Our delivery crews carry 20 kg carriers through old buildings where carts can't go, and their backs suffer. We need a lower-limb walking exoskeleton with powered legs that takes this load to the floor past the wearer's body.

1. Volume: 10 a year. The maker is a small robotics prototype workshop, without moulds or press tools, and one fitter builds each unit.
2. Load: 20 kg (200 N) behind the back, at up to 5 km/h on the level, with single steps of up to 200 mm.
3. Our carrier stands on a flat deck. Its underside has a channel 60 mm wide and 12 mm deep. Behind that is a recess 75 mm square, where a sprung catch closes on a 9 mm neck, 36 to 41 mm above the deck, under a 13 mm head.
4. Mass worn, without load: 25 kg at most.
5. Wearers: hip to knee 390 to 430 mm, knee to ankle 370 to 410 mm, thigh 520 to 600 mm round, calf 350 to 420 mm round, hips up to 355 mm wide when clothed. We refit it between wearers with hand tools.
6. Movement: hip 15° back to 80° forward, knee bent to 100°, ankle 20° up and down. The leg must also turn 15° each way and be free to swing sideways.
7. Width over the hips when standing: 620 mm at most, for our doorways.
8. A stop within the wearer's reach must take the drive away. An able wearer must then be able to walk out without power.
9. 90 minutes of walking on a charge, from our 48 V chargers (two-pin round plug, 12 mm panel thread).
10. It must stand sweat and light rain.
11. Between shifts it parks upright with its feet off the floor and the load off, on a round footprint of at most 460 mm.

---

**Where twenty kilograms go**

I start with the path of the load. At the limits, 25 kg of machine and 20 kg of carrier make 45 × 9.81 = 440 N, and in each stride one leg bears it all. I take the carrier's centre a third of the way along the shelf. That is about 0.33 m behind the hip axis, so it turns the back unit backward with 200 × 0.33 = 66 N m. The back unit itself, 9.2 kg at about 0.165 m, adds 15. The hips must therefore hold about 80 N m, on one leg for part of every stride.

The frame follows that path. A 3 mm shelf plate stands on two 8 mm ribs of 7075, which stand on a 16 mm pelvis beam. Under the beam hang two housings whose axes run fore and aft. From each, a curved arm leads round the wearer's hip to an upright pin, and from there the load goes through a short hip arm, thigh, shank and ankle to a stiff foot plate. The shelf's cover carries the guide ridge, 56 mm wide and 10 mm high, and a latch block with the 9 mm neck and 13 mm head.

Sideways swing and turning are unpowered so far. One tension spring between the two roll units carries the legs' weight about the roll axes, and the turn is free. The ankle is sprung too. A third drive there would add 0.53 kg of motor and gear alone, 0.82 m below the hip, which the wearer would have to swing at every step.

**Four drives in two thighs**

A frameless motor 70 mm across gives 0.75 N m. Driving directly, the hip would need 50 / 0.75 = 67 of them, and a single 10 to 1 planetary stage gives only 7.5 N m. A size 20 strain wave set at 100 to 1 gives 75 N m before losses. I rate the hip at 50 N m, with 107 peak, and at 3,500 / 100 rpm it turns 210° a second. The knee takes the same set at 80 to 1: 42 N m, 96 peak, 262° a second.

I could put the hip drives in the back unit and lead the torque down by belt, but 107 N m on a 60 mm pulley is a pull of 3.6 kN. So each thigh holds both of its drives, one in each head, and one design serves four places, until the hips and knees get their stronger drives.

A crossed roller bearing, 60 x 76 x 8 with a static rating of 8.7 kN, carries the leg load beside the gear. Torque leaves through a hub of 42CrMo4, whose four spokes carry strain gauges. Three 4 mm dowels on a 46 mm circle key it to the output plate: 107 / (3 × 0.023) = 1.55 kN each, or 65 MPa on the plate's 6 mm web. The hard stop is a lug on the bearing's clamp ring. At the hip's peak it takes 107 / 0.039 = 2.7 kN on 30 mm², about 90 MPa. A 3 mm rod through the hollow rotor shaft turns a magnet under the encoder, so the joint's own angle is read, after the gear.

There are no brakes, because an able wearer must be able to move the legs with the power off.

**Fitting different people**

Fixed links would need a stock of lengths for each hand. Instead, the lower thigh half has a tongue that slides in a channel of the upper half, with holes every 10 mm, from 380 to 440 mm. At the longer settings the tongue alone bridges the gap. It is 19.9 x 12 mm with 5 mm holes. Fore and aft its section modulus is about 780 mm³, so 107 N m gives 137 MPa. On one leg the load also acts about 125 mm inward of it: 440 × 0.125 = 55 N m on 358 mm³ adds 154 MPa. The sum, about 290 MPa, stays well under the 500 or so at which 7075-T6 yields. But every step loads it again, and the holes are notches, so its fatigue life must be worked out. The shank bar is indexed in the same way, from 360 to 420 mm. Three positions of each roll housing set the hip width.

The drives push on the limb through the cuffs: 107 N m at 200 mm is 535 N on the thigh. Cloth alone would give way, so a rolled C of 3 mm 7075 goes round the limb's outer half inside the cloth. It is bolted to the link through a metal saddle that stands in a window of the cuff. I estimate 309 MPa in the thigh shell at peak, still to be tested.

**Making ten a year**

Without moulds, the shells, covers and encoder caps are printed in PA12 powder. The back shell is parted a little below mid-height to fit the printer, with a lapped seam. Links, arms and the beam are milled, nearly all from 7075, with flat faces and profiles that an end mill can follow. Rings, shafts and housings are turned. Most plates, brackets and clamps are laser-cut, and bent where needed. Gears, motors, bearings, drivers, battery and buckles are bought. The padding is cut flat and sewn.

The back unit holds a 48 V, 6 Ah pack, a power board, a controller and four servo drivers on a 3 mm spine plate. The battery's socket faces the lower wall of its clamp, which would overlap it by about 17 mm, so a notch of 19 x 15 mm in that wall lets the plug in. All four motors at their rating draw 4 × 7.2 = 28.8 A, only 4% under the 30 A main fuse. Each peaks at 15 A, so the fuse's melting time must be checked against that. Looms leave at the bottom and loop behind the hip. The leg loom's loop is 410 mm long, enough for the hip's whole range at the longest thigh. Each motor and encoder plugs in under its joint's cap, so a leg comes off without opening the back unit.

Assembly starts with the back frame: beam, ribs and spine plate are screwed together on the bench and set on the stand. On each side the roll unit and its arm follow. Each leg is built complete on the bench, drives first, and hung on its upright pin. Then come the hip spring, electrics and looms, the lower shell, the shelf, the upper shell and last the harness. The thigh's length screws are reached from inside the cuff, and the width screws through notches in the lower shell.

**What holds and what doesn't**

- Volume and workshop: met. Ten a year need no moulds or press tools.
- 20 kg at 5 km/h: missed with these drives, by my estimates. One hip's 107 N m peak covers the 80 needed, and the 92 if the carrier's centre stands at the shelf's middle, but over a stride I estimate 53 N m RMS bolt upright against 50 rated. With 10° of forward lean it is about 46. No wearer can be held to that lean, so the hips need a drive rated above 53 N m, still to be chosen. If a winding passes 100 °C, its driver cuts the current back. That could tip the wearer backward, so the controller sounds the buzzer at a lower temperature, still to be found by test, in time to rest on both legs. A free knee swing at this pace takes about 350° a second and the drive gives 262, so the knee will bend less and the toe may catch.
- Steps of 200 mm: missed without the wearer's help. With the hip straight above the raised foot the knee bends 82° and stands 0.27 m off the load line, which asks 440 × 0.27 = 119 N m against the 96 peak. The wearer must push off with the rear foot until the bend is down to roughly 64°. Going down has no such push, and the knee could give way: it needs a drive of at least 119 N m peak and 350° a second, its size, mass, current and load on the links and cuffs to be worked out.
- Carrier: met for channel, recess and catch, with the latch block 68 x 70 mm in the 75 mm recess and the neck at 36 to 41 mm. The deck rises 11° to the rear, so a tall carrier leans toward the back unit, and its clearance there is to be tested. One whose front wall starts at the shelf's front end would meet the shell, so I must ask the buyer for its height and front overhang before fixing the shelf.
- Mass: to be checked once the drives are chosen. My sum piece by piece is about 22 kg with wire, which leaves 3 kg for the stronger drives, the roll support and the stop's relays. The first unit must be weighed.
- Wearers: met. Both leg ranges go 10 mm beyond the need at each end, the cuffs take thighs of 490 to 640 mm and calves of 330 to 450 mm, and the hip plates open to about 400 mm. With the thigh at 400 mm or less, the lower cable tie must be set anew.
- Movement: met. Hip 20° back and 105° forward, knee 115°, ankle 30° up and 25° down, turn 20° each way, sideways swing 15° in and 25° out. Beyond about 89° of hip flexion the thigh cuffs press on the belt.
- Width: met, about 560 mm over the caps at the widest setting.
- Stop: missed. Its two contacts cut the drivers' supply and their torque-off line, but it sits on the back unit's right flank, behind the wearer. It must move to a shoulder strap, with a housing and a lead that are still to be worked out, and every wearer's reach must be tried there. So must walking out unpowered. Pressed under load, it also drops the hips' 80 N m on the wearer, who could fall. Relays that close without power must damp the motors through resistors, a raised leg's only once its sole sensors feel the floor, with a hand release for walking out. That circuit is to be worked out, and how strongly it damps needs testing.
- Charge: 6 Ah at an estimated 3 A is two hours, to be tested. The inlet takes the chargers' plug, but the buyer has yet to confirm that they end at 54.6 V, for 13 lithium-ion cells in series, and stay under the inlet's 3 A fuse.
- Sweat and rain: to be tested. The louvres have screens, but the back unit is open underneath.
- Parking: met, on a 410 mm base with the feet over 100 mm off the floor. With the load left on, it would tip at 6 to 8° if it stood loose, so four 11 mm holes near the base's rim take M10 anchors to suit the floor. A shove of 200 N at 1.4 m is worst straight toward one anchor, and pulls the one opposite with at most 280 / 0.39 = 718 N.

One more weak spot remains. Hip roll is only sprung, so on one leg the wearer's own hip bears the sideways moment. The load and back unit alone make 290 × 0.067 = 19 N m there, so a roll drive has to be designed: a stronger spring would push the raised leg outward too.

The model that follows doesn't have the stronger knee and hip drives, the roll support, or the stop's new place and its damping. I hold back its release for these, for the tongue's fatigue sum, for the carrier's height and front overhang, and for the test that sets the buzzer's temperature.

design.py (build123d, millimetres) builds the pieces and their assembly, and ends with product, the parts list, where each made piece names the folder of its shop programs. Its other words: bodies: what moves as one, the first standing still; joins: how the copies of a body hold; joints: a tree, each at 0 in the pose drawn; stops: copies that meet at the end of a range; couples: gears, screws, belts and cables; springs: their two ends; order: each copy with the way it comes from, and how far; show: about six seconds of the product at work; bends: pressed aside as the other moves; carries: the load of its use; yearly: how many are made in a year; spec: the ratings, loads, sizes and flows of such a product; drives: what moves each axis; tools: tool points with their payload; harnesses: wires and cables with their ends, holds and runs, cut to length. Part 1 of 5:

FILE: design.py
import copy
import functools
import math

from build123d import *


# Load-carrying exoskeleton on its stand. It faces -x, with its left leg at -y.
# Leg pieces are drawn for the left side: X backward, Y up, Z away from the wearer; the hip plate's inner face lies at PLATE_FACE.

# Axes
ROLL_Y, ROLL_Z = 67, 1090
HIP_OUT = 132  # roll axis to hip plate
LEAN = 5.5  # the legs hang inward
YAW_X, YAW_Z = 95, 7
THIGH, SHANK = 420, 400  # the index holes give 380 to 440 and 360 to 420
INDEX = 10
ANKLE_X, POST_Z, ANKLE_DROP = 2, 32, 56
ROLL_IN, ROLL_OUT, YAW = 15, 25, 20
HIP_BACK, HIP_FORWARD, KNEE_OVER, KNEE_BEND = 20, 105, 2, 115  # the straight knee stays clear of its stop
TOES_UP, TOES_DOWN, ANKLE_ROLL = 30, 25, 10  # a stair takes 20 toes up

# Drive of hip and knee, levels along Z
GEARING = {"hip": (100, 50, 107), "knee": (80, 42, 96)}  # ratio, rated and peak N m at the joint
MOTOR_RPM = 3500
HEAD_D, PLATE_D, PLATE_FACE, PLATE_TOP, HUB_Z = 88, 86, -4, 6, 2
PLATE_PCD, PLATE_SCREWS, GLAND_R, GLAND_L, RIM_NOTCH = 46, 8, 17.5, 5, 4.6
HUB_DOWEL_D, HUB_DOWEL_L, HUB_DOWEL_SLIP = 4, 10, 4.02  # three of them bear 1.6 kN each at 107 N m
SPOKES, SPOKE_W, SPOKE_END, SPOKE_SLOT, SPOKE_RELIEF = 4, 5, 25, 2.6, 0.4  # 900 microstrain at 50 N m
CROSS_ID, CROSS_OD, CROSS_W, CROSS_Z = 60, 76, 8, 8  # crossed roller bearing
CROSS_CLEAR_D, CROSS_BOSS_D = 71, 65
CROSS_SPACER, CROSS_PINCH = 0.9, 0.02  # the spacer is ground to suit each bearing, so that the plate pinches the inner ring
RING_Z, RING_PCD, RING_SCREWS, RING_SEAT, RING_GAP = 6.5, 83, 8, 10.5, 0.1  # the gap lets it clamp the outer ring
DOWEL_PCD, DOWEL_L, DOWEL_SLIP = 82, 8, 3.03
STOP_R, STOP_Z, STOP_HALF = CROSS_CLEAR_D / 2, 2, 10  # the lug bears on 30 mm2
HIP_STOP, KNEE_STOP = 270, 135
FLEX_Z, FLEX_BOSS_D, FLEX_BOSS_T, FLEX_BORE, FLEX_PCD, FLEX_SCREWS = 6.7, 32, 4.3, 16, 24, 8  # size 20 strain wave set
SPLINE_Z, SPLINE_D, SPLINE_W, SPLINE_PCD, SPLINE_SCREWS, GEAR_HOLE = 28, 70, 7.5, 62, 16, 3.5
SHIM_T, FLEX_WASHER_T = 0.2, 2
CUP_ROOM_D, WAVE_L, WAVE_BORE, KEY_L = 54, 12.2, 9, 10
STATOR_D, STACK, STACK_Z, WINDING, ROTOR_BORE = 70, 10, 43.5, 5, 40  # frameless motor
HALL_R, HALL_W, HALL_T = 32, 6, 1.2  # the motor's own connection board
MOTOR_SOCKETS = {"winding": (-6.5, 12.1, 5.9, 6.2, "MR30"), "sensors": (6.5, 11.6, 4.6, 3.2, "JST GH 8")}  # place, width, height, depth, plug
MOTOR_MOUTH, MOTOR_SOCKET_L, MOTOR_SOCKET_WALL, MOTOR_WINDOW = 32, 7, 0.4, (29, 23.5)
ROTOR_BEARING_Z, ROTOR_HUB_Z, COLLAR_D, SHAFT_END, SHAFT_BORE = 47.5, 40.5, 12, 59.5, 3.5
COLLAR_PRESS, JOURNAL_PRESS, PIN_SEAT = 0.05, 0.005, {3: 2.99, 4: 3.98, 8: 7.97}  # journals are k5; seats of m6 pins are reamed under size
SMALL_BEARING, ROLL_BEARING = (10, 19, 5, 12.9), (25, 47, 12, 32)  # 6800 and 6005: bore, outside, width, inner ring
SMALL_SEAT, ROLL_SEAT = SMALL_BEARING[1] + 0.02, ROLL_BEARING[1] + 0.01  # H7: the outer rings slide in
DOME_D, DOME_TOP, DOME_EDGE, DOME_FLANGE, DOME_PCD = 74, 63.5, 5, 1.5, 78.5
ROD_D, ROD_Z, ROD_SEAT, ROD_SEAT_L = 3, 7, 3.03, 8
ROD_BUSH_D, ROD_BUSH_L, ROD_BUSH_DEPTH = 6, 4, 6.5
MAGNET_D, MAGNET_H, MAGNET_SEAT, HOLDER_D, HOLDER_L = 6, 2.5, 6.05, 8, 6  # 41 mT at the chip
HIP_CAP_TURN, KNEE_CAP_TURN, ANKLE_CAP_TURN = -24, 204, 164
CAP_R, CAP_H, CAP_SKIRT, CAP_SEAT, CAP_MOUTH = 20, 9, 20.5, 6, -9
CAP_TAILS = {"hip": 76, "knee": 66, "ankle": 66}
LOOM_D, ANKLE_LOOM_D, LOOM_CATCH, CAP_GRIP = 9, 6, 0.7, 8
CAP_SCREWS = [(0, 14.5), (-12, -20), (12, -20)]
SOLE_LEAD_D, SOLE_LEAD_AT = 2.5, (-18, -13, 3)  # where the sole's lead leaves the ankle cap
ENCODER_D, ENCODER_T, FILM_T, ENCODER_NOTCH = 35, 1, 0.5, (7, 11)
ENCODER_SCREWS = [(-14.5, 0), (14.5, 0)]

# Thigh
LINK_Z, SEAM_Z, RIB_Z, COVER_TOP, COVER_WALL, COVER_EDGE, PRINT_PLAY = 14, 24, 31, 39, 1.4, 5, 0.3
WAIST_FRONT, WAIST_BACK = -53, -19
WAIST_X = (WAIST_FRONT + WAIST_BACK) / 2
UPPER_END, LOWER_END, SLEEVE_END = 270, 110, 332  # the upper cover laps the lower one at every length
SLEEVE = COVER_WALL + PRINT_PLAY
BLEND_H, BLEND_REACH, BLEND_WALL = 12, 12, 1.6
TONGUE_W, TONGUE_L, TONGUE_Z, TONGUE_ROOT, THIGH_HOLES = 20, 140, 19, 3.5, 11
NECK_POCKET = [(-35, -38, 5), (-36, -88, 6), (0, -52, 5), (0, 0, -46)]
EDGE_SCREW_Z, THIGH_TIES, SHANK_TIE, LOOM_PITCH = 27.5, (-148, -318), -84, 10

# Hip arms and roll unit
ARM_H, ARM_T, TONGUE_H, KNUCKLE_R, FORK_H, YAW_PIN, YAW_BUSH = 36, 10, 24, 11, 42, 12, 14
NECK_L, NECK_R = 29, 25
YAW_HEAD, YAW_GROOVE, YAW_CLIP = (16, 2), (9, FORK_H + 0.2, 1.15), (9, 18.5, 1.1)  # DIN 6799 9
DRUM_D, DRUM_X, DRUM_L, DRUM_FLAT, FLANGE_T, DRUM_GAP = 76, 165, 44, 35, 7.5, 0.5
ARM_X = DRUM_X + DRUM_L + DRUM_GAP + FLANGE_T
HIP_INDEX = 7  # steps of the width setting
DRUM_SCREWS = [(x, z) for x in (-HIP_INDEX, HIP_INDEX) for z in (9, 35)]
ARM_SCREWS = [(x, y) for x in (-14, 14) for y in (-13, 13)]
DISC_D, DISC_T, DISC_SCREWS = 38, 4, [(-7.5, 0), (7.5, 0)]
ROLL_STOP_R, ROLL_PIN_D, ROLL_PIN_IN, PILOT_D = 31, 8, 13, 12
LEVER_R, LEVER_T, LEVER_TIP, LEVER_EYE, HIP_SPRING_D, HIP_SPRING_WIRE = 40, 3, 5, 4, 20, 2.5
HIP_SPRING_HOOK, LEVER_WAIST = 14, (17, 31, -10)  # the lever's hollow flanks clear the spring's coils
HIP_SPRING_L = 2 * (ROLL_Y + LEVER_R * math.sin(math.radians(LEAN)) - (LEVER_EYE - HIP_SPRING_WIRE) / 2 + 0.2)

# Shank and ankle
BAR_X, BAR_W, BAR_T, BAR_END, BAR_EDGE = 24, 32, 13, 385, 1.5  # its end clears the ankle socket at the shortest setting
BAR_TOP = PLATE_FACE + BAR_T
SHANK_LOCKS, SHANK_HOLES, BAR_THREADS = (45, 65), 9, (-230, -320)
ANKLE_D, ANKLE_FACE, ANKLE_TOP, ANKLE_ROOM_D, ANKLE_SEAT, ANKLE_EDGE = 62, 20, 45, 52, 16, 0.8
ANKLE_PCD, ANKLE_ARBOR = 57, 24
AXLE_BUSH, AXLE_FLANGES = (10, 12, 7, 18), (ANKLE_FACE + 1, 38.1)  # bore, outside, length, flange; the faces that they lie on
CRANK_W, CRANK_T, POST_D, POST_TOP, POST_END = 20, 10, 26, 34, 66
SPRING_R, SPRING_WIRE, SPRING_PITCH, SPRING_LEG, SPRING_PIN_R, SPRING_Z = 14, 2.2, 2.5, 18.5, 22, 21.5
SPRING_WELL_D, SPRING_FLOOR, SPRING_PIN_L = 49, 16, 16  # both pins span the whole coil, which lies the other way round in the right ankle
SPRING_START = 90 + math.degrees(math.acos((SPRING_R + SPRING_WIRE / 2 + 1.5) / SPRING_PIN_R))
SPRING_WRAP = 4 * 360 - 2 * SPRING_START
SPRING_RISE = SPRING_PITCH * SPRING_WRAP / 360
SOCKET_D, SOCKET_H, SOCKET_DEPTH, SOCKET_PIN_Z, SOCKET_PCD = 42, 40, 29, 28, 26

# Foot: X backward, Y inward, Z up, from the foot plate's top under the post
FOOT_DROP, HEEL_T, FOOT_T, TREAD_T = 90, 6, 6, 4
ROCKER_X, ROCKER_R, ROCKER = -160, 150, 15  # the toe is rolled up by this angle
WELT_W, WELT_T, TREAD_NOTCHES, TREAD_NOTCH = 2.5, 5, 48, 5
GRIP_SLOT, GRIP_SLOTS = (20, 6), [(x, y) for x in (-186, -166, -100, -78) for y in (48, 108)]
SOLE = [(24, 87, 49), (-62, 531, -400), (-150, 76, 61), (-182, 78, 48), (-150, 76, 61), (-10, -267, -300)]
HEEL = [(24, 87, 46), (-24, 124, 6), (-24, 46, 6), (-33, 24, -12), (0, 0, SOCKET_D / 2), (36, 27, -15)]
HEEL_SCREWS = [(-16, 58), (-16, 116), (54, 72), (54, 102)]
LUG_T, LUG_W, LUG_FOOT, LUG_RIVETS = 1.5, 22, 21, [(-5.5, 15), (5.5, 15)]
TOE_LUGS, HEEL_LUGS = (-130, 11, 139, 24), (-46, 37, 127, 58)  # x, outer y, inner y, height; a sole 120 wide passes the toe lugs' rivets
LUG_EYE, LUG_CORNER, EYE_D = 7, 8, 4.1
BINDING_W, BINDING_T, BINDING_END, BINDING_R, BINDING_WASHER = 14, 2, 12, 42, (4.3, 12, 1)
CAM_RIVET, CAM_BED, CAM_AXIS, CAM_BITE = -14, 6, (3, 11.5), 0.3  # the buckle's rivet, the face under the pulled strap, the cam's pin and its squeeze
HEEL_SENSOR, TOE_SENSOR = [(20, 87), (14, 56)], [(-146, 76), (-24, 84), (2, 56)]  # pad, then the way of its tail
TERMINAL_D, TERMINAL_H, LEAD_MOUTH = 5, FOOT_T + 4, (8, 30)  # the terminals stand up into a window of the heel bracket

# Back unit, in the product's frame
BEAM_X0, BEAM_X1, BEAM_HALF, BEAM_T = 116, 209, 92, 16
BEAM_Z = ROLL_Z + DRUM_FLAT
DECK_Z = BEAM_Z + BEAM_T
COMB_HOLES, COMB_Y, COMB_T, COMB_SCREWS = [(201, 9.4), (186, 11.1)], 8, 8, [(157, -8), (157, 8)]
SPINE_X, SPINE_T = 132, 3
INSIDE_X = SPINE_X + SPINE_T
RIB_Y, RIB_T, RIB_FEET, RIB_SCREWS = 36, 8, (147, 187), (1215, 1340, 1470, 1600, 1680)
SHELL_X, SHELL_WALL, SHELL_SEAM = 238, 2.5, 1387
LAP_H, LAP_T, LEDGE = 6, 1.6, 3  # the lower shell's lip stands up inside the upper one, and a ledge of both laps the spine plate
KEY_NOTCH = (186, 46, 36)  # middle, width and height of the way to the width screws
CREST_Z, CREST_RIM, CREST_LAP, CREST_T, CREST_EDGE = 1720, 5, 3, 1, 2
PLATE_EARS = (1616, 1698)  # between these heights the spine plate's edge lies bare in the shell's flank
SHELL_FRONT = [(98, DECK_Z), (150, 1325), (116, 1540), (68, 1700), (56, 1747), (0, 1754)]  # half width, height
SHELL_BACK = [(64, DECK_Z), (116, 1325), (95, 1540), (58, 1700), (46, 1747), (0, 1752)]
SHELL_SIDE = [(214, 1130), (SHELL_X, 1290), (SHELL_X, 1682), (196, 1718), (174, 1760)]
LOUVRES, LOUVRE_Z, LOUVRE_PITCH, LOUVRE_H, LOUVRE_X0, LOUVRE_X1, LOUVRE_DEPTH = 4, 1356, 62, 38, 146, 229, 6
SCREEN_X, SCREEN = 190, (74, 39, 0.5)
SHELL_SCREWS = [(98, 1180), (135, 1310), (124, 1449), (78, 1640)]
POD_X, POD_Y, POD_Z, POD_SCREWS, POD_WALL = 172, 62, 1672, (10, 46), 6
POD_ROWS = [(0, 17, 24, 34), (25, 18, 29, 37), (50, 20, 33, 41), (75, 22, 39, 48), (100, 24, 44, 52), (125, 25, 45, 53),
            (150, 26, 42, 48), (172, 26, 35, 39), (188, 26, 25, 28), (197, 26, 12, 13)]  # x, centre, width, height
SHELF_X, SHELF_Z, SHELF_RISE, SHELF_L, SHELF_W, SHELF_T, SHELF_DECK = 234, 1194, 11, 305, 180, 3, 4
SHELF_SCREWS, KEEL_SCREWS, LATCH_X = (30, 170), [(x, y) for x in (45, 150) for y in (-72, 72)], 255
LATCH_SCREWS = [(0, -16), (0, 16)]
BATTERY, BATTERY_Z, CLAMP_T, CLAMP_W, CLAMP_FOOT = (60, 215, 62), 1585, 1.5, 40, 22
PACK_SOCKET, PACK_NOTCH = (-14, -BATTERY[1] / 2, 46), (26, 15)  # XT90, and the plug's way through the clamp
CLAMP_HALF, CLAMP_H, BATTERY_PAD = BATTERY[1] / 2 + 2, BATTERY[2] + 2, (36, 20, 3)  # the pads are squeezed by a third
DRIVER, DRIVER_Y, DRIVER_Z, DRIVER_HOLES = (46, 78, 22), 72, {"hip": 1436, "knee": 1346}, 70
POWER_BOARD, POWER_Z, MAIN_BOARD, MAIN_Z, BOARD_T, BOARD_LIFT, BOARD_EDGE = (60, 110), 1395, (60, 90), 1285, 1.6, 5, 4.5
LEAD_PADS, FUSE_PEG = [(-21, 34), (-7, 34)], (10, 35.75)  # on the power board
LAMPS = ("low", "half", "full")
PANEL = {"stop": ((-22, 0), 16.2, 34), "switch": ((22, 0), 16.2, 33), "charge": ((52, 0), 12.2, 10), "mode": ((0, 25), 16.2, 33), "service": ((38, 25), 10.2, 15),
         **{key: ((-10 - 17 * k, -27), 8.2, 18) for k, key in enumerate(LAMPS)}}  # down and forward on the right flank, hole, depth
PANEL_TAGS = {"stop": (-6.6, -2.2, 2.2, 6.6), "switch": (-4, 0, 4), "charge": (-2.7, 2.7)}
RING_TAGS, SERVICE_PCD = [(0, -4), (0, 4)], 3.5

# Harness
LAYER, WEB_T = 5, 1.5  # padded pieces are two layers of foam-backed cloth
PAD_T = 2 * LAYER
PAD_X = SPINE_X - PAD_T
PAD_HALF = [(40, 1103, -40), (112, 1146, 30), (20, 1315, 142), (645, 1640, -540), (46, 1676, 46)]
PAD_SCREWS, PAD_SLEEVE = [(80, 1493), (80, 1445), (70, 1299), (56, 1650)], 8
BELT_Z, BELT_H, BELT_T, BELT_HALF, BELT_FRONT = 1232, 120, 2 * LAYER, 150, -188
TAPE_W, TAPE_T, FOLD_R = 9, 1, 2 * WEB_T  # edge binding; webbing round a bar
ANCHOR_Y, ANCHOR_SLEEVE, ANCHORS = 58, 13, {"Belt stay": (BELT_Z, 60, 90), "Strap stay": (1548, 24, 0)}  # height, pitch of the screws, turn
SACRUM_Z, SACRUM_HALF = 1105, 44
STRAP_T, STRAP_W, STRAP_Y = 8, 66, (52, 62, 88, 126)  # its middle at the root, the shoulder, the chest and the tip
STRAP_WAY, STRAP_RADII = [(PAD_X, 1530), (PAD_X, 1596), (62, 1682), (-36, 1590), (-50, 1448), (-22, 1335)], (50, 46, 110, 70)
LIFTER_Y, LIFTER_RISE, LIFTER_LOCK, LIFTER_SEAM, LIFTER_TAIL = 64, 10, 42, 265, 135  # the lock stands this far from the pad
RAIL_START, SIDE_TAB_SEAM, SLIDER_EYE = 310, 44, 21.5
CHEST_RAMPS, CHEST_R, CHEST_TAB, CHEST_TAIL, SEWN_BACK = (45, 28), 15, 30, 80, 26
ANCHOR_SLEEVE_D, STAY_W, STAY_T = 8, 20, 3
CUFF_Y, CUFF_T, CUFF_PITCH = {"Thigh": -200, "Shank": -165}, 5, 40
CUFF_SHELL_T, CUFF_ARM, CUFF_TIP = 3, 80, 50  # each arm of the shell goes so many degrees round the limb and tapers to its tip
SADDLE_W, SADDLE_L, SADDLE_R, SADDLE_T = 26, 100, 6, CUFF_T + TAPE_T
LINING_T, LINING_LAP, UNDERLAP_T, UNDERLAP_H, HOOK_L = 4, 6, 3, 110, 50
CUFF_GAP, LOOP_L, LOOP_BAR = 18, 11, 2.6
LOCK_L, LOCK_BAR = 32, 4.5
BUCKLE_SOCKET, BUCKLE_PLUG, BUCKLE_W, BUCKLE_T, BUCKLE_BAR, BUCKLE_SLOT = 31, 18, 31, 8, 3.2, 3.5
PLUG_BAR = BUCKLE_PLUG - 2 * BUCKLE_BAR - BUCKLE_SLOT

# Stand
BASE_D, BASE_T, BASE_X, BASE_EDGE, FLOOR_PCD = 410, 20, 58, 3, 370
POLE_D, POLE_WALL, POLE_X = 32, 3, 135
CUP_D, CUP_H, CUP_FLOOR, CUP_SCREW_Z = 42, 44, 16, 32
POLE_L = BEAM_Z - BASE_T - 2 * CUP_FLOOR

PITCH = {2: 0.4, 2.5: 0.45, 3: 0.5, 4: 0.7, 5: 0.8, 6: 1, 10: 1.5}
CLEAR = {2: 2.4, 2.5: 2.9, 3: 3.4, 4: 4.5, 5: 5.5, 10: 11}
LEAD_IN = 0.4
UP, DOWN = (Align.CENTER, Align.CENTER, Align.MIN), (Align.CENTER, Align.CENTER, Align.MAX)
FLIP = Rot(180, 0, 0)


# ---------------------------------------------------------------- features

def polar(r, angle):
    return r * math.cos(math.radians(angle)), r * math.sin(math.radians(angle))


def circle_of(pcd, count, start=0):
    return [polar(pcd / 2, start + 360 * k / count) for k in range(count)]


def both(points):
    return [(side * x, y) for x, y in points for side in (-1, 1)]


def on_top(points, z):
    return [Pos(x, y, z) for x, y in points]


def from_below(points, z):
    return [Pos(x, y, z) * FLIP for x, y in points]


def contour(circles, inset=0):
    """The face inside a line drawn taut anticlockwise round circles (x, y, r); a negative radius is a hollow."""
    rings = [(Vector(x, y), r - inset) for x, y, r in circles]
    spans = []
    for (a, ra), (b, rb) in zip(rings, rings[1:] + rings[:1]):
        way, lean = (b - a).normalized(), (ra - rb) / (b - a).length
        out = way * lean + Vector(way.Y, -way.X) * math.sqrt(1 - lean ** 2)
        spans.append((a + out * ra, b + out * rb))
    edges = []
    for (start, end), (onward, _) in zip(spans, spans[1:] + spans[:1]):
        edges.append(Edge.make_line(start, end))
        if (onward - end).length > 1e-6:
            edges.append(Edge.make_tangent_arc(end, end - start, onward))
    return Face(Wire(edges))


def slab(face, z0, z1, mode=Mode.ADD):
    extrude(face.moved(Pos(0, 0, z0)), amount=z1 - z0, dir=(0, 0, 1), mode=mode)


def disc(d, z0, z1, mode=Mode.ADD):
    with Locations((0, 0, z0)):
        Cylinder(d / 2, z1 - z0, align=UP, mode=mode)


def block(x0, x1, y0, y1, z0, z1, mode=Mode.ADD):
    with Locations((min(x0, x1), min(y0, y1), min(z0, z1))):
        Box(abs(x1 - x0), abs(y1 - y0), abs(z1 - z0), align=Align.MIN, mode=mode)


def drill(places, d, depth):
    with Locations(*places):
        Cylinder(d / 2, depth, align=DOWN, mode=Mode.SUBTRACT)


def tap(places, d, depth, core=None):
    """A blind thread, with its core hole three pitches deeper."""
    drill(places, d, depth)
    drill(places, d - PITCH[d], core or depth + 3 * PITCH[d])


def countersink(places, d, mouth):
    with Locations(*places):
        Cone(d / 2, mouth / 2, (mouth - d) / 2, align=DOWN, mode=Mode.SUBTRACT)


def seat(place, d, depth):
    """A bore with a lead-in."""
    drill([place], d, depth)
    countersink([place], d, d + 2 * LEAD_IN)


def stepped(z0, steps, lead=LEAD_IN):
    """The (radius, z) line of a row of (diameter, end) steps, chamfered where they stand out; a negative lead for a bore."""
    line = []
    for k, (d, z1) in enumerate(steps):
        free = [j in (-1, len(steps)) or (d - steps[j][0]) / lead > 2.5 for j in (k - 1, k + 1)]
        edge = min(abs(lead), (z1 - z0) * 0.4)
        back = d / 2 - math.copysign(edge, lead)
        line += [(back, z0), (d / 2, z0 + edge)] if free[0] else [(d / 2, z0)]
        line += [(d / 2, z1 - edge), (back, z1)] if free[1] else [(d / 2, z1)]
        z0 = z1
    return line


def turned(outside, inside=None):
    inside = inside or [(0, outside[0][1]), (0, outside[-1][1])]
    revolve(Face(Wire.make_polygon([(r, 0, z) for r, z in outside + inside[::-1]])), axis=Axis.Z)


def other_hand(piece):
    with BuildPart() as mirrored:
        add(piece)
        mirror(about=Plane.YZ, mode=Mode.REPLACE)
    return mirrored.part


class Drape:
    """The surface that a straight strip takes when it is led past corner points and rolled to a radius at each."""

    def __init__(self, points, face, radii):
        self.points, self.radii = points, radii
        points = [Vector(p) for p in points]
        at, way = points[0], (points[1] - points[0]).normalized()
        normal = (Vector(face) - way * way.dot(Vector(face))).normalized()
        self.zones, s, skew = [], 0, 0  # start, length, point, way, normal, skew at each end, radius, angle
        for corner, onward, radius in zip(points[1:], points[2:], radii):
            run = (corner - at).dot(way)
            after = (onward - at - way * run).normalized()
            fold = normal.cross(after - way).normalized()
            fold *= math.copysign(1, fold.dot(normal.cross(way)))
            ahead = fold.cross(normal)
            angle, square = math.atan2(after.dot(normal), after.dot(ahead)), way.dot(ahead)
            flat, slant = run - radius * math.tan(abs(angle) / 2) / square, way.dot(fold) / square
            self.zones.append((s, flat, at, way, normal, skew, slant, 0, 0))
            self.zones.append((s + flat, radius * abs(angle) / square, at + way * flat, way, normal, slant, slant, radius, angle))
            s, skew, way = s + flat + self.zones[-1][1], slant, after
            at, _, normal = self.within(self.zones[-1], s)
        self.zones.append((s, (points[-1] - at).dot(way), at, way, normal, skew, 0, 0, 0))
        self.length = s + self.zones[-1][1]

    @staticmethod
    def within(zone, s):
        start, length, at, way, normal, skew0, skew1, radius, angle = zone
        share = (s - start) / length
        across = normal.cross(way) + way * (skew0 + (skew1 - skew0) * share)
        if not radius:
            return at + way * (s - start), across, normal
        fold, turn = across.normalized(), angle * share
        ahead = fold.cross(normal)
        rolled = ahead * math.sin(abs(turn)) + normal * math.copysign(1 - math.cos(turn), angle)
        return at + fold * (way.dot(fold) * (s - start)) + rolled * radius, across, normal * math.cos(turn) - ahead * math.sin(turn)

    def frame(self, s):
        """Point, way across and normal at s along the strip."""
        return self.within([z for z in self.zones if z[0] <= max(s, 0)][-1], s)

    def place(self, s, u=0, lift=0):
        at, across, normal = self.frame(s)
        way = self.frame(s + 0.01)[0] - at
        return Plane(at + across * u + normal * lift, way - normal * way.dot(normal), normal).location

    def find(self, point):
        """How far along and across a point lies that is on one of the flats."""
        flats = [(z, Vector(point) - z[2]) for z in self.zones[::2]]
        zone, to = min(((z, to) for z, to in flats if 0 <= to.dot(z[3]) <= z[1]), key=lambda f: abs(f[1].dot(f[0][4])))
        return zone[0] + to.dot(zone[3]), to.dot(zone[4].cross(zone[3]))

    def reversed(self):
        return Drape(self.points[::-1], self.frame(self.length)[2], self.radii[::-1])

    def led(self, end, moves=()):
        """The way of a strip that follows this drape so far, and goes on by moves (length, radius, angle)."""
        strip = copy.copy(self)
        strip.zones = [(s, min(length, end - s), *rest, angle * min(1, (end - s) / length)) for s, length, *rest, angle in self.zones if s < end]
        for length, radius, angle in moves:
            last = strip.zones[-1]
            at, across, normal = self.within(last, last[0] + last[1])
            strip.zones.append((last[0] + last[1], length, at, across.cross(normal), normal, 0, 0, radius, angle))
        strip.length = sum(strip.zones[-1][:2])
        return strip

    def folded(self, fold, back):
        """The way of a strap that follows this drape to the fold, turns outward round a bar just ahead, and comes back over itself."""
        moves = [(FOLD_R, 0, 0), (math.pi * FOLD_R, FOLD_R, math.pi), (FOLD_R, 0, 0)]
        for s, length, *_, radius, angle in self.led(fold).zones[::-1]:
            share = min(1, (s + length - fold + back) / length)
            if share > 0:
                wider = radius and radius + 2 * FOLD_R
                moves.append((share * (wider * abs(angle) or length), wider, -share * angle))
        return self.led(fold, moves)


class Band:
    """A piece of cloth or strap on a drape: from lift to lift + t above it, with edges through rows (s, u0, u1), round corners,
    holes (point, d) and windows (point, length, width, corner)."""

    def __init__(self, drape, lift, t, rows, corner=0, holes=(), windows=(), step=6):
        self.drape, self.lift, self.t = drape, lift, t
        self.holes = [(*drape.find(point), d) for point, d in holes]
        self.windows = [(*drape.find(point), *size) for point, *size in windows]
        first, last = rows[0][0], rows[-1][0]
        count, self.stations = round((last - first) / step), []
        for k in range(count + 1):
            s = min(first + (last - first) * k / count, last)
            a, b = next((a, b) for a, b in zip(rows, rows[1:]) if s <= b[0] + 1e-6)
            blend = (1 - math.cos(math.pi * (s - a[0]) / (b[0] - a[0]))) / 2
            inset = corner - math.sqrt(corner ** 2 - max(0.85 * corner - min(s - first, last - s), 0) ** 2)
            self.stations.append((s, a[1] + (b[1] - a[1]) * blend + inset, a[2] + (b[2] - a[2]) * blend - inset))

    def solid(self):
        sections, low, high = [], self.lift, self.lift + self.t
        for s, u0, u1 in self.stations:
            at, across, normal = self.drape.frame(s)
            sections.append([at + across * u + normal * h for u, h in ((u0, low), (u1, low), (u1, high), (u0, high))])
        edges = [Edge.make_spline(list(corners), parameters=[s for s, _, _ in self.stations]) for corners in zip(*sections)]
        sides = [Face.make_surface_from_curves(a, b) for a, b in zip(edges, edges[1:] + edges[:1])]
        with BuildPart() as band:
            add(Solid(Shell(sides + [Face(Wire.make_polygon(sections[k])) for k in (0, -1)])).fix())
            for s, u, d in self.holes:
                drill([self.drape.place(s, u, high + 1)], d, self.t + 2)
            for s, u, *size in self.windows:
                with BuildSketch(self.drape.place(s, u, low - 1)):
                    RectangleRounded(*size)
                extrude(amount=self.t + 2, mode=Mode.SUBTRACT)
        return band.part


def even_band(drape, lift, t, width, first=0, last=None, **more):
    return Band(drape, lift, t, [(first, -width / 2, width / 2), (last or drape.length, -width / 2, width / 2)], **more)


def edging(band, side, first=0, last=math.inf):
    """The binding along a band's edge: side 0 or 1."""
    rows = [(s, edges[side] - side * TAPE_W, edges[side] + (1 - side) * TAPE_W) for s, *edges in band.stations[2:-2] if first <= s <= last]
    return Band(band.drape, band.lift + band.t, TAPE_T, rows)


# ---------------------------------------------------------------- drive of hip and knee

AXIS = [(0, 0)]
PLATE_HOLES = circle_of(PLATE_PCD, PLATE_SCREWS, 22.5)
RING_HOLES = circle_of(RING_PCD, RING_SCREWS, 22.5)
FLEX_HOLES = circle_of(FLEX_PCD, FLEX_SCREWS)
SPLINE_HOLES = circle_of(SPLINE_PCD, SPLINE_SCREWS)
CROSS_TOP = CROSS_Z + CROSS_W
ROTOR_BEARING_TOP = ROTOR_BEARING_Z + 2 * SMALL_BEARING[2]
CLIP_GROOVE, SHAFT_CLIP = (7, SPLINE_Z - 1, SPLINE_Z), (7, 14, 0.9)  # DIN 6799 7
CIRCLIP_GROOVE = (9.6, ROTOR_BEARING_TOP, ROTOR_BEARING_TOP + 1.1)  # DIN 471 10

RING_PROFILE = (stepped(STOP_Z, [(HEAD_D, LINK_Z - RING_GAP)]), stepped(STOP_Z, [(CROSS_CLEAR_D, CROSS_Z), (CROSS_OD, LINK_Z - RING_GAP)], -LEAD_IN))
HUB_PROFILE = (stepped(HUB_Z, [(CROSS_ID - 0.04, CROSS_Z - 0.5), (CROSS_ID + 0.01, CROSS_TOP), (CROSS_ID + 4, CROSS_TOP + 1.5)]),)
SHAFT_PROFILE = (stepped(SPLINE_Z - 3, [(WAVE_BORE - 0.02, SPLINE_Z + WAVE_L), (COLLAR_D + COLLAR_PRESS, ROTOR_BEARING_Z), (SMALL_BEARING[0] + JOURNAL_PRESS, SHAFT_END)], 0.3),
                 [(SHAFT_BORE / 2, SPLINE_Z - 3), (SHAFT_BORE / 2, SHAFT_END)])
HOLDER_PROFILE = (stepped(-HOLDER_L, [(ROD_BUSH_D - 0.8, -MAGNET_H - 1), (HOLDER_D, 0)], 0.2), [(ROD_SEAT / 2, -HOLDER_L), (ROD_SEAT / 2, 0)])
ROTOR_HUB_PROFILE = (stepped(ROTOR_HUB_Z, [(ROTOR_BORE - 0.04, STACK_Z + STACK + 2), (ROTOR_BORE + 3, STACK_Z + STACK + 3)], 0.3),
                     stepped(ROTOR_HUB_Z, [(COLLAR_D, ROTOR_BEARING_Z - 0.7), (ROTOR_BORE - 3, STACK_Z + STACK + 3)], -0.3))


def ring_dowels(lug):
    """Two dowels beside the stop lug take its blow, and let the ring go on one way only."""
    return [polar(DOWEL_PCD / 2, lug + side * 45) for side in (-1, 1)]


def hub_dowels(gland):
    """Three dowels carry the torque from the hub to its plate, and let the plate go on one way only."""
    return circle_of(PLATE_PCD, 4, gland)[1:]


def make_bearing_ring():
    with BuildPart() as ring:
        turned(*RING_PROFILE)
        with BuildSketch(Plane.XY.offset(STOP_Z)):  # all but the stop lug is faced down
            Circle(HEAD_D)
            Polygon(*[polar(r, 90 + side * STOP_HALF) for r, side in ((STOP_R - 1, 1), (STOP_R - 1, -1), (HEAD_D * 0.6, -1), (HEAD_D * 0.6, 1))], align=None, mode=Mode.SUBTRACT)
        extrude(amount=RING_Z - STOP_Z, mode=Mode.SUBTRACT)
        with BuildSketch(Plane.XY.offset(RING_Z)):  # notches for the screw heads
            with PolarLocations(RING_PCD / 2 + 3, RING_SCREWS, 22.5):
                SlotCenterToCenter(6, 5)
        extrude(amount=RING_SEAT - RING_Z, mode=Mode.SUBTRACT)
        drill(on_top(RING_HOLES, LINK_Z), 2.7, LINK_Z)
        drill(on_top(ring_dowels(90), LINK_Z), DOWEL_SLIP, DOWEL_L / 2 + 0.5)
    return ring.part


def make_output_hub():  # the gear's torque passes through its gauged spokes, the leg's load through its rim
    beside = (SPOKE_W + SPOKE_SLOT) / 2
    root = math.degrees(math.asin(beside / GLAND_R))
    with BuildPart() as hub:
        turned(*HUB_PROFILE)
        disc(CUP_ROOM_D, PLATE_TOP, SPLINE_Z, Mode.SUBTRACT)
        disc(FLEX_BOSS_D, PLATE_TOP, FLEX_Z - SHIM_T)
        disc(FLEX_BORE - 0.03, PLATE_TOP, ROD_Z + ROD_SEAT_L)
        with BuildSketch(mode=Mode.PRIVATE) as slots:
            SlotArc(Edge.make_three_point_arc(*[polar(GLAND_R, a) for a in (root, 180 / SPOKES, 360 / SPOKES - root)]), SPOKE_SLOT)
            for side in (-1, 1):
                add(contour([(*polar(GLAND_R, side * root), SPOKE_SLOT / 2), (SPOKE_END, side * beside, SPOKE_SLOT / 2)]))
        with BuildSketch():
            with PolarLocations(0, SPOKES, 45):
                add(slots.sketch)
        extrude(amount=PLATE_TOP, mode=Mode.SUBTRACT)
        with BuildSketch():  # boss and spokes stand clear of the output plate
            Circle(GLAND_R)
            with PolarLocations(SPOKE_END / 2, SPOKES, 45):
                Rectangle(SPOKE_END, 2 * beside)
        extrude(amount=HUB_Z + SPOKE_RELIEF, mode=Mode.SUBTRACT)
        drill(from_below(PLATE_HOLES, HUB_Z), 4, PLATE_TOP)
        drill(from_below(hub_dowels(90), HUB_Z), PIN_SEAT[HUB_DOWEL_D], PLATE_TOP)
        drill(from_below(FLEX_HOLES, HUB_Z), 3, CROSS_TOP)
        drill(from_below(AXIS, HUB_Z), 3.6, 2.6)
        drill(on_top(AXIS, ROD_Z + ROD_SEAT_L), ROD_SEAT, ROD_SEAT_L)
        drill(on_top(AXIS, ROD_Z), ROD_D - 0.2, ROD_Z)
    return hub.part


def make_bearing_spacer():
    with BuildPart() as spacer:
        disc(CROSS_BOSS_D, 0, CROSS_SPACER)
        Hole(CROSS_ID / 2 + 0.15)
    return spacer.part


def boss_ring(t):
    with BuildPart() as ring:
        disc(FLEX_BOSS_D, 0, t)
        Hole(FLEX_BORE / 2 + 0.1)
        drill(on_top(FLEX_HOLES, t), CLEAR[3], t)
    return ring.part


def make_flexspline_washer():
    return boss_ring(FLEX_WASHER_T)


def make_grease_shield():  # keeps the gear's grease out of the motor
    with BuildPart() as shield:
        disc(STATOR_D - 0.6, -FILM_T, 0)
        Hole(11)
    return shield.part


def make_motor_cap():
    stack_top, (window_w, window_from) = STACK_Z + STACK, MOTOR_WINDOW
    with BuildPart() as cap:
        disc(DOME_D, RIB_Z, DOME_TOP)
        fillet(cap.edges().sort_by(Axis.Z)[-1], DOME_EDGE)
        disc(HEAD_D - 3.4, RIB_Z, RIB_Z + DOME_FLANGE)
        seat(Pos(0, 0, RIB_Z) * FLIP, STATOR_D + 0.04, stack_top - RIB_Z)  # centres on the circular spline; the stator is bonded in it
        disc(STATOR_D - 3, stack_top, DOME_TOP - 2, Mode.SUBTRACT)
        disc(24, ROTOR_BEARING_Z, DOME_TOP)
        seat(Pos(0, 0, ROTOR_BEARING_Z) * FLIP, SMALL_SEAT, 2 * SMALL_BEARING[2])
        disc(17, ROTOR_BEARING_Z, DOME_TOP, Mode.SUBTRACT)
        with BuildSketch(Plane.XY.offset(stack_top - 0.5)):  # way in for the phase and sensor plugs
            with Locations((0, -DOME_D / 2)):
                RectangleRounded(window_w, DOME_D - 2 * window_from, 3.5)
        extrude(amount=DOME_TOP - STACK_Z, mode=Mode.SUBTRACT)
        drill(on_top(circle_of(DOME_PCD, 4, 45), RIB_Z + DOME_FLANGE), 2.2, DOME_FLANGE)
        drill(on_top(CAP_SCREWS + ENCODER_SCREWS, DOME_TOP), 2, 2)
    return cap.part


def make_rotor_shaft():
    with BuildPart() as shaft:
        turned(*SHAFT_PROFILE)
        for groove_d, groove_from, groove_to in (CLIP_GROOVE, CIRCLIP_GROOVE):
            with BuildSketch(Plane.XY.offset(groove_from)):
                Circle(COLLAR_D)
                Circle(groove_d / 2, mode=Mode.SUBTRACT)
            extrude(amount=groove_to - groove_from, mode=Mode.SUBTRACT)
        drill(on_top(AXIS, SHAFT_END), ROD_BUSH_D, ROD_BUSH_DEPTH)
        drill(on_top(AXIS, SHAFT_END), ROD_BUSH_D - 0.2, ROD_BUSH_DEPTH + 0.6)
        with BuildSketch(Plane.XZ.offset(-WAVE_BORE / 2)):  # DIN 6885 keyway 3 x 1.8
            with Locations((0, SPLINE_Z + WAVE_L / 2)):
                SlotOverall(KEY_L, 3, rotation=90)
        extrude(amount=1.8, mode=Mode.SUBTRACT)
    return shaft.part


def make_rotor_hub():
    with BuildPart() as hub:
        turned(*ROTOR_HUB_PROFILE)
    return hub.part


ROD_L = DOME_TOP - MAGNET_H - ROD_Z


def make_sensor_rod():  # takes the output's angle through the rotor shaft to the encoder
    with BuildPart() as rod:
        disc(ROD_D, 0, ROD_L)
    return rod.part


def make_magnet_holder():  # centres the encoder's magnet on the sensor rod
    with BuildPart() as holder:
        turned(*HOLDER_PROFILE)
        drill(on_top(AXIS, 0), MAGNET_SEAT, MAGNET_H)
    return holder.part


def cap_plan(length, inset):
    return contour([(0, 0, CAP_R), (-8, -length - 10, 4), (8, -length - 10, 4)], inset)


def cap_body(length, inset):
    top, tail = CAP_H - inset, inset - length
    with BuildPart() as body:
        slab(cap_plan(length, inset), -CAP_SKIRT - inset, top)
        with BuildSketch(Plane.YZ):  # the tail falls toward the link
            Polygon((-30, top), (-30, top + 1), (tail - 20, top + 1), (tail - 20, top - 10), align=None)
        extrude(amount=CAP_R, both=True, mode=Mode.SUBTRACT)
        block(-CAP_R, CAP_R, tail, tail - 30, -2 * CAP_SKIRT, top, Mode.SUBTRACT)
        crown = [e for f in body.faces() if f.normal_at().Z > 0.9 for e in f.edges() if abs(e.center().X) > 1 or e.center().Y > 0]
        chamfer(crown, 3.5 - 0.6 * inset)
    return body.part


def joint_cap(loom, length):
    outside, room = cap_body(length, 0), cap_body(length, 1.5)
    with BuildPart() as cap:
        add(outside)
        add(room, mode=Mode.SUBTRACT)
        with Locations(*CAP_SCREWS):
            Cylinder(3, CAP_H - 1, align=UP)
        disc(DOME_D + 1, -CAP_SKIRT, 0, Mode.SUBTRACT)
        block(-LOOM_D / 2 - 2, LOOM_D / 2 + 2, -length, CAP_GRIP - length, -CAP_SKIRT, CAP_MOUTH + LOOM_D / 2 + 2)
        with BuildSketch(Plane.XZ.offset(length)):  # the loom snaps into this collar
            with Locations((0, CAP_MOUTH)):
                Circle((loom - PRINT_PLAY) / 2)
                Rectangle(loom * LOOM_CATCH, CAP_SKIRT, align=(Align.CENTER, Align.MAX))
        extrude(amount=-CAP_GRIP, mode=Mode.SUBTRACT)
        drill(on_top(CAP_SCREWS, CAP_H), 4.2, CAP_H - CAP_SEAT)
        drill(on_top(CAP_SCREWS, CAP_H), CLEAR[2], CAP_H)
    return cap.part


def make_hip_cap():
    return joint_cap(LOOM_D, CAP_TAILS["hip"])


def make_joint_cap():
    return joint_cap(LOOM_D, CAP_TAILS["knee"])


def make_ankle_cap():
    shell, (x, y, z) = joint_cap(ANKLE_LOOM_D, CAP_TAILS["ankle"]), SOLE_LEAD_AT
    with BuildPart() as cap:
        add(shell)
        with BuildSketch(Plane.YZ.offset(x), Plane.YZ.offset(-x)):  # the sole's lead snaps into the rear one of these notches
            with Locations((y, z)):
                Circle(SOLE_LEAD_D / 2 - 0.05)
                Rectangle(SOLE_LEAD_D - 0.8, z, align=(Align.CENTER, Align.MAX))
        extrude(amount=2, both=True, mode=Mode.SUBTRACT)
    return cap.part


def encoder_disc(t):
    width, start = ENCODER_NOTCH
    disc(ENCODER_D, 0, t)
    block(-width / 2, width / 2, start, ENCODER_D, 0, t, Mode.SUBTRACT)
    drill(on_top(ENCODER_SCREWS, t), 2.2, t)


def make_encoder_board():
    with BuildPart() as board:
        encoder_disc(ENCODER_T)
        fillet([e for e in board.edges().filter_by(Axis.Z) if abs(e.center().Y - ENCODER_NOTCH[1]) < 0.01], 1)
    return board.part


def make_ankle_board():  # of the encoder board's shape, with a socket for the sole's lead
    return make_encoder_board()


def make_board_film():
    with BuildPart() as film:
        encoder_disc(FILM_T)
        Hole(AXLE_BUSH[1] / 2)
    return film.part


# ---------------------------------------------------------------- thigh

def thigh_face(inset=0, knee=False):
    """The thigh's outline; the lower half's front edge stands back to slide in the upper cover."""
    front = WAIST_FRONT + SLEEVE * knee
    outline = [(0, 0, HEAD_D / 2), (front + 150, -90, 150), (front + 150, 90 - THIGH, 150),
               (0, -THIGH, HEAD_D / 2), (WAIST_BACK + 80, 122 - THIGH, -80), (WAIST_BACK + 80, -122, -80)]
    return contour(outline, inset).moved(Pos(0, THIGH if knee else 0))


def edge_screws(knee, inset=0):
    """Where the cover's screws stand on the thigh's edge: round its head, and along its waist."""
    radial = [Rot(0, 0, a) * Pos(HEAD_D / 2 - inset, 0, EDGE_SCREW_Z) * Rot(0, 90, 0) for a in ((225, 315) if knee else (45, 135))]
    if knee:
        slant = thigh_face(inset, knee).edges().filter_by(GeomType.LINE).sort_by_distance((-HEAD_D / 2, 0))[0]
        way = slant % 0.5 * math.copysign(1, (slant % 0.5).Y)
        return radial, [Plane(slant @ 0.5 + Vector(0, 0, EDGE_SCREW_Z), z_dir=(-way.Y, way.X, 0)).location]
    front = [Pos(WAIST_FRONT + inset, y, EDGE_SCREW_Z) * Rot(0, -90, 0) for y in (-110, -180, -250)]
    back = [Pos(WAIST_BACK - inset, y, EDGE_SCREW_Z) * Rot(0, 90, 0) for y in (-180, -250)]
    return radial, front + back


def cuff_screws(x, y):
    return [(x, y + k * CUFF_PITCH) for k in (1, 0, -1)]


CUFF_SCREWS = {"Thigh": cuff_screws(WAIST_X, CUFF_Y["Thigh"]), "Shank": cuff_screws(BAR_X, CUFF_Y["Shank"])}
CUFF_KEEPER, *THIGH_LOCKS = CUFF_SCREWS["Thigh"]  # the lower two also lock the thigh's length, and are reached from inside the cuff

def gear_head(knee):
    """The seats of a drive in the head of a thigh link, and the threads for its cover."""
    seat(Pos(0, 0, LINK_Z) * FLIP, CROSS_OD, CROSS_TOP - LINK_Z)
    disc(CROSS_CLEAR_D, LINK_Z, CROSS_TOP + 2.5, Mode.SUBTRACT)
    disc(CUP_ROOM_D, LINK_Z, RIB_Z, Mode.SUBTRACT)
    seat(Pos(0, 0, RIB_Z), SPLINE_D + 0.02, RIB_Z - SPLINE_Z)
    tap(on_top(SPLINE_HOLES, SPLINE_Z), 3, 5.5)
    tap(from_below(RING_HOLES, LINK_Z), 2.5, 6.5)
    drill(from_below(ring_dowels(KNEE_STOP if knee else HIP_STOP), LINK_Z), PIN_SEAT[3], DOWEL_L / 2)
    tap(on_top(circle_of(DOME_PCD, 4, 45 + (KNEE_CAP_TURN if knee else HIP_CAP_TURN)), RIB_Z), 2, 5.2)
    radial, straight = edge_screws(knee, COVER_WALL)
    tap(radial, 2, 4.2)
    tap(straight, 2, 6)


def make_upper_thigh_link():
    with BuildPart() as link:
        slab(thigh_face(), LINK_Z, SEAM_Z)
        chamfer(link.edges().group_by(Axis.Z)[0], LEAD_IN)
        slab(thigh_face(COVER_WALL + PRINT_PLAY), SEAM_Z, RIB_Z)
        split(bisect_by=Plane.XZ.offset(UPPER_END), keep=Keep.BOTTOM)
        slab(contour(NECK_POCKET), LINK_Z + 2.5, RIB_Z, Mode.SUBTRACT)
        with BuildSketch(Plane.XY.offset(TONGUE_Z)):  # channel for the lower link's tongue
            with Locations((WAIST_X, -UPPER_END)):
                RectangleRounded(TONGUE_W, 2 * TONGUE_L + 10, 5.5)
        extrude(amount=RIB_Z, mode=Mode.SUBTRACT)
        mouth = [e for e in link.edges().filter_by(Axis.Z) if abs(e.center().Y + UPPER_END) < 0.01 and abs(e.center().X - WAIST_X) < TONGUE_W / 2 + 0.01]
        fillet(mouth, TONGUE_ROOT + 0.5)  # clears the tongue's root at the shortest setting
        gear_head(knee=False)
        drill(from_below(THIGH_LOCKS, LINK_Z), CLEAR[5], RIB_Z)
        drill(from_below([CUFF_KEEPER], LINK_Z), 5, RIB_Z)
    return link.part


def make_lower_thigh_link():
    with BuildPart() as link:
        slab(thigh_face(knee=True), LINK_Z, SEAM_Z)
        chamfer(link.edges().group_by(Axis.Z)[0], LEAD_IN)
        slab(thigh_face(COVER_WALL + PRINT_PLAY, knee=True), SEAM_Z, RIB_Z)
        split(bisect_by=Plane.XZ.offset(-LOWER_END), keep=Keep.TOP)
        with BuildSketch(Plane.XY.offset(TONGUE_Z)):
            with Locations((WAIST_X, LOWER_END + TONGUE_L / 2 - 5)):
                RectangleRounded(TONGUE_W - 0.1, TONGUE_L + 10, 6)
        extrude(amount=RIB_Z - TONGUE_Z)
        fillet([e for e in link.edges().filter_by(Axis.Z) if abs(e.center().Y - LOWER_END) < 0.01 and abs(e.center().X - WAIST_X) < TONGUE_W / 2], TONGUE_ROOT)
        slab(contour([(x, -y, r) for x, y, r in NECK_POCKET[::-1]]), LINK_Z + 2.5, RIB_Z, Mode.SUBTRACT)
        gear_head(knee=True)
        drill(on_top([(WAIST_X, LOWER_END + TONGUE_L - (k + 1) * INDEX) for k in range(THIGH_HOLES)], RIB_Z), 5, RIB_Z)
    return link.part


def thigh_skin(knee, inset=0):
    with BuildPart() as skin:
        slab(thigh_face(inset, knee), LINK_Z, COVER_TOP - SLEEVE * knee - inset)
        fillet(skin.edges().group_by(Axis.Z)[-1], COVER_EDGE - inset)
    return skin.part


def dome_blend(knee):
    """The cover sweeps up round the motor cap, furthest under the white cap's tail."""
    r, foot = DOME_D / 2 + PRINT_PLAY + BLEND_WALL, COVER_TOP - SLEEVE * knee - 0.5
    rows = [((BLEND_REACH / 2 - 0.1) * (1 - across) + 0.1, foot + BLEND_H * (1 - up)) for up, across in (polar(1, a) for a in (10, 30, 50, 70, 90))]
    with BuildPart() as blend:
        add(Solid.make_loft([Pos(0, -out, z) * Rot(0, 0, -90) * Wire([Edge.make_ellipse(r + out, r)]) for out, z in rows]))
        slab(cap_plan(CAP_TAILS["knee" if knee else "hip"], -PRINT_PLAY), DOME_TOP - CAP_SKIRT - PRINT_PLAY, DOME_TOP, Mode.SUBTRACT)
    return blend.part


def thigh_cover(knee):
    outside, room, blend = thigh_skin(knee), thigh_skin(knee, COVER_WALL), dome_blend(knee)
    with BuildPart() as cover:
        add(outside)
        add(room, mode=Mode.SUBTRACT)
        if knee:
            block(-HEAD_D, HEAD_D, -HEAD_D, LOWER_END, SEAM_Z, DOME_TOP, Mode.INTERSECT)
        else:  # its top and front run on over the lower half as a sleeve, open at the back
            split(bisect_by=Plane.XZ.offset(SLEEVE_END), keep=Keep.BOTTOM)
            block(-HEAD_D, HEAD_D, -UPPER_END - PRINT_PLAY, HEAD_D, LINK_Z, SEAM_Z, Mode.SUBTRACT)
            block(WAIST_BACK - 3, HEAD_D, -SLEEVE_END, -UPPER_END, LINK_Z, COVER_TOP, Mode.SUBTRACT)
            block(WAIST_X, WAIST_BACK, -SLEEVE_END, -UPPER_END, LINK_Z, COVER_TOP - COVER_WALL, Mode.SUBTRACT)
        add(blend, rotation=(0, 0, KNEE_CAP_TURN if knee else HIP_CAP_TURN))
        disc(DOME_D + 2 * PRINT_PLAY, SEAM_Z, DOME_TOP, Mode.SUBTRACT)
        drill(sum(edge_screws(knee, -1), []), CLEAR[2], 4)
        if not knee:  # the cuff is in the way of a tie round the link
            with Locations((WAIST_X, THIGH_TIES[0], COVER_TOP)), GridLocations(LOOM_PITCH + 2, 0, 2, 1):
                Box(2, 5, 2 * COVER_WALL + 1, mode=Mode.SUBTRACT)
    return cover.part


def make_upper_thigh_cover():
    return thigh_cover(knee=False)


def make_lower_thigh_cover():
    return thigh_cover(knee=True)


# ---------------------------------------------------------------- hip arms, roll unit, shank

def output_plate(first, last, neck):
    """The face that takes a drive's hub; the stop lug runs in its rim from the first angle to the last, and the link leaves at the neck's."""
    web, boss = HUB_Z - PLATE_FACE, CROSS_Z - CROSS_SPACER + CROSS_PINCH
    disc(CROSS_BOSS_D, PLATE_TOP, boss)
    seat(Pos(0, 0, boss), CROSS_ID, boss - HUB_Z)
    drill(on_top(PLATE_HOLES, HUB_Z), CLEAR[4], web)
    drill(on_top(hub_dowels(0), HUB_Z), HUB_DOWEL_SLIP, web)
    drill(on_top(AXIS, HUB_Z), 3, web)  # grease hole, shut by the centre screw
    drill([Pos(GLAND_R, 0, HUB_Z)], 5, web)
    notches = [at for at in circle_of(PLATE_D - 1, RING_SCREWS, 22.5) if math.dist(at, polar(PLATE_D / 2, neck)) > PLATE_D / 2]
    drill(on_top(notches, PLATE_TOP), RIM_NOTCH, PLATE_TOP - PLATE_FACE)  # a key reaches the ring's screws through them
    a, b, corner = first - STOP_HALF - 0.05, last + STOP_HALF + 0.05, math.degrees(math.asin(2.2 / (STOP_R - 0.2)))
    track = [(*polar(STOP_R - 0.2, a + corner), 2.2), *[(*polar(HEAD_D / 2 + 2, a + (b - a) * k / 6), 0) for k in range(7)],
             (*polar(STOP_R - 0.2, b - corner), 2.2), (0, 0, 2.5 - STOP_R)]
    slab(contour(track), STOP_Z - 0.5, PLATE_TOP, Mode.SUBTRACT)


YAW_BUSHES = [Pos(YAW_X, side * TONGUE_H / 2, YAW_Z) * Rot(-90 * side, 0, 0) for side in (-1, 1)]


def make_hip_arm():
    shoulder, fork_floor = YAW_X - NECK_L, KNUCKLE_R + 0.2
    heel = (fork_floor - KNUCKLE_R * math.sin(math.radians(YAW + 0.1))) / math.cos(math.radians(YAW + 0.1))  # its corners are the yaw stops
    with BuildPart() as arm:
        upper = [(YAW_X + KNUCKLE_R + 1, TONGUE_H / 2, 0), (YAW_X - KNUCKLE_R, TONGUE_H / 2 + 12, -12), (shoulder, ARM_H / 2 - 8, 8), (54, ARM_H / 2 + NECK_R, -NECK_R)]
        slab(contour([(0, 0, PLATE_D / 2), *[(x, -y, r) for x, y, r in upper[::-1]], *upper]), PLATE_FACE - 1, 2 * KNUCKLE_R)
        side = contour([(-PLATE_D, PLATE_FACE, 0), (YAW_X + heel, PLATE_FACE, 0), (YAW_X, YAW_Z, KNUCKLE_R), (YAW_X + heel, YAW_Z + KNUCKLE_R, 0),
                        (YAW_X, YAW_Z, KNUCKLE_R), (shoulder, PLATE_TOP + NECK_R, -NECK_R), (-PLATE_D, PLATE_TOP, 0)])
        extrude(Plane.XZ * side, amount=PLATE_D, both=True, mode=Mode.INTERSECT)  # plate and neck are of one thickness, and sweep up into the knuckle
        drill(YAW_BUSHES, YAW_BUSH, TONGUE_H)
        countersink(YAW_BUSHES, YAW_BUSH, YAW_BUSH + 2)
        output_plate(HIP_STOP - HIP_FORWARD, HIP_STOP + HIP_BACK, 0)
    return arm.part


ROLL_END = Pos(ARM_X, 0, -HIP_OUT) * Rot(0, 90, 0)  # the roll flange's face, in the leg's frame
YAW_LOCK = Pos(YAW_X, 17, YAW_Z - 12) * FLIP  # keeps the yaw pin from turning in the fork; its head and clip hold it in


def make_roll_arm():
    back, end, bend = ARM_X + ARM_T, -HIP_OUT - 24, (ARM_X - 30, -92)
    with BuildPart() as arm:
        plan = contour([(YAW_X, YAW_Z, 12), (YAW_X + 25, YAW_Z - 22, -10), (*bend, -30), (ARM_X + 2, end + 2, 2), (back - 2, end + 2, 2), (*bend, 30 + ARM_T), (YAW_X + 15, YAW_Z, 12)])
        extrude(Plane.XZ * plan, amount=FORK_H / 2, both=True)
        block(0, YAW_X + KNUCKLE_R + 0.2, -TONGUE_H / 2 - 1.1, TONGUE_H / 2 + 1.1, -20, 40, Mode.SUBTRACT)
        seat(Pos(YAW_X, FORK_H / 2, YAW_Z) * Rot(-90, 0, 0), YAW_PIN, FORK_H)
        drill([ROLL_END * p for p in on_top(ARM_SCREWS, ARM_T)], CLEAR[5], ARM_T)
        drill([ROLL_END * Pos(0, 0, ARM_T)], PILOT_D, ARM_T)
        drill([YAW_LOCK], 4, 8)
    return arm.part


DRUM_PROFILE = (stepped(0, [(DRUM_D, DRUM_L)], 1), stepped(0, [(ROLL_SEAT, ROLL_BEARING[2]), (42, DRUM_L - ROLL_BEARING[2]), (ROLL_SEAT, DRUM_L)], -LEAD_IN))
ROLL_SHAFT_PROFILE = (stepped(0, [(ROLL_BEARING[0] + JOURNAL_PRESS, DRUM_L), (31, DRUM_L + DRUM_GAP), (DRUM_D, ARM_X - DRUM_X), (PILOT_D - 0.05, ARM_X - DRUM_X + 4)]),)
DISC_PROFILE = (stepped(-DRUM_GAP - DISC_T, [(DISC_D, -DRUM_GAP), (31, 0)]),)


def make_roll_housing():
    with BuildPart() as drum:
        turned(*DRUM_PROFILE)
        block(-DRUM_D, DRUM_D, DRUM_FLAT, DRUM_D, 0, DRUM_L, Mode.SUBTRACT)
        tap([Pos(x, DRUM_FLAT, z) * Rot(-90, 0, 0) for x, z in DRUM_SCREWS], 5, 8.5, 10)
        drill([Pos(0, -ROLL_STOP_R, DRUM_L)], PIN_SEAT[ROLL_PIN_D], ROLL_PIN_IN + 1)
    return drum.part


def make_roll_shaft():
    with BuildPart() as shaft:
        turned(*ROLL_SHAFT_PROFILE)
        with BuildSketch(Plane.XY.offset(DRUM_L)):  # stop slots: one serves the left leg, the other the right
            for start in (270 - ROLL_IN, 90 - ROLL_OUT):
                SlotArc(Edge.make_three_point_arc(*[polar(ROLL_STOP_R, start + 0.3 + (ROLL_IN + ROLL_OUT - 0.6) * k / 2) for k in range(3)]), ROLL_PIN_D + 0.4)
        extrude(amount=DRUM_GAP + FLANGE_T, mode=Mode.SUBTRACT)
        drill(on_top(ARM_SCREWS, ARM_X - DRUM_X), 5, FLANGE_T)
        tap(from_below(DISC_SCREWS, 0), 4, 9)
    return shaft.part


def make_roll_disc():
    with BuildPart() as end:
        turned(*DISC_PROFILE)
        drill(from_below(DISC_SCREWS, -DRUM_GAP - DISC_T), CLEAR[4], 2 * DISC_T)
        countersink(from_below(DISC_SCREWS, -DRUM_GAP - DISC_T), CLEAR[4], 9)
    return end.part


LEVER_SCREWS = [(x, y) for x, y in ARM_SCREWS if y > 0]


def make_spring_lever():
    with BuildPart() as lever:
        slab(contour([*[(x, y, 7) for x, y in LEVER_SCREWS], LEVER_WAIST, (0, LEVER_R, LEVER_TIP), (-LEVER_WAIST[0], *LEVER_WAIST[1:])]), 0, LEVER_T)
        drill(on_top(LEVER_SCREWS, LEVER_T), CLEAR[5], LEVER_T)
        drill([Pos(0, LEVER_R, LEVER_T)], LEVER_EYE, LEVER_T)
    return lever.part


def make_hip_spring():  # hooked between both levers, it carries the legs' weight about the roll axes
    with BuildPart() as spring:
        disc(HIP_SPRING_D, 0, HIP_SPRING_L)
        Hole(HIP_SPRING_D / 2 - HIP_SPRING_WIRE)
        with Locations((0, 0, 0), (0, 0, HIP_SPRING_L)):  # the hooks' openings
            Box(LEVER_T + 2, HIP_SPRING_D, 2 * HIP_SPRING_HOOK, mode=Mode.SUBTRACT)
    return spring.part


BAR_EDGE_THREADS = [Pos(BAR_X - BAR_W / 2, y, PLATE_FACE + BAR_T / 2) * Rot(0, -90, 0) for y in BAR_THREADS]
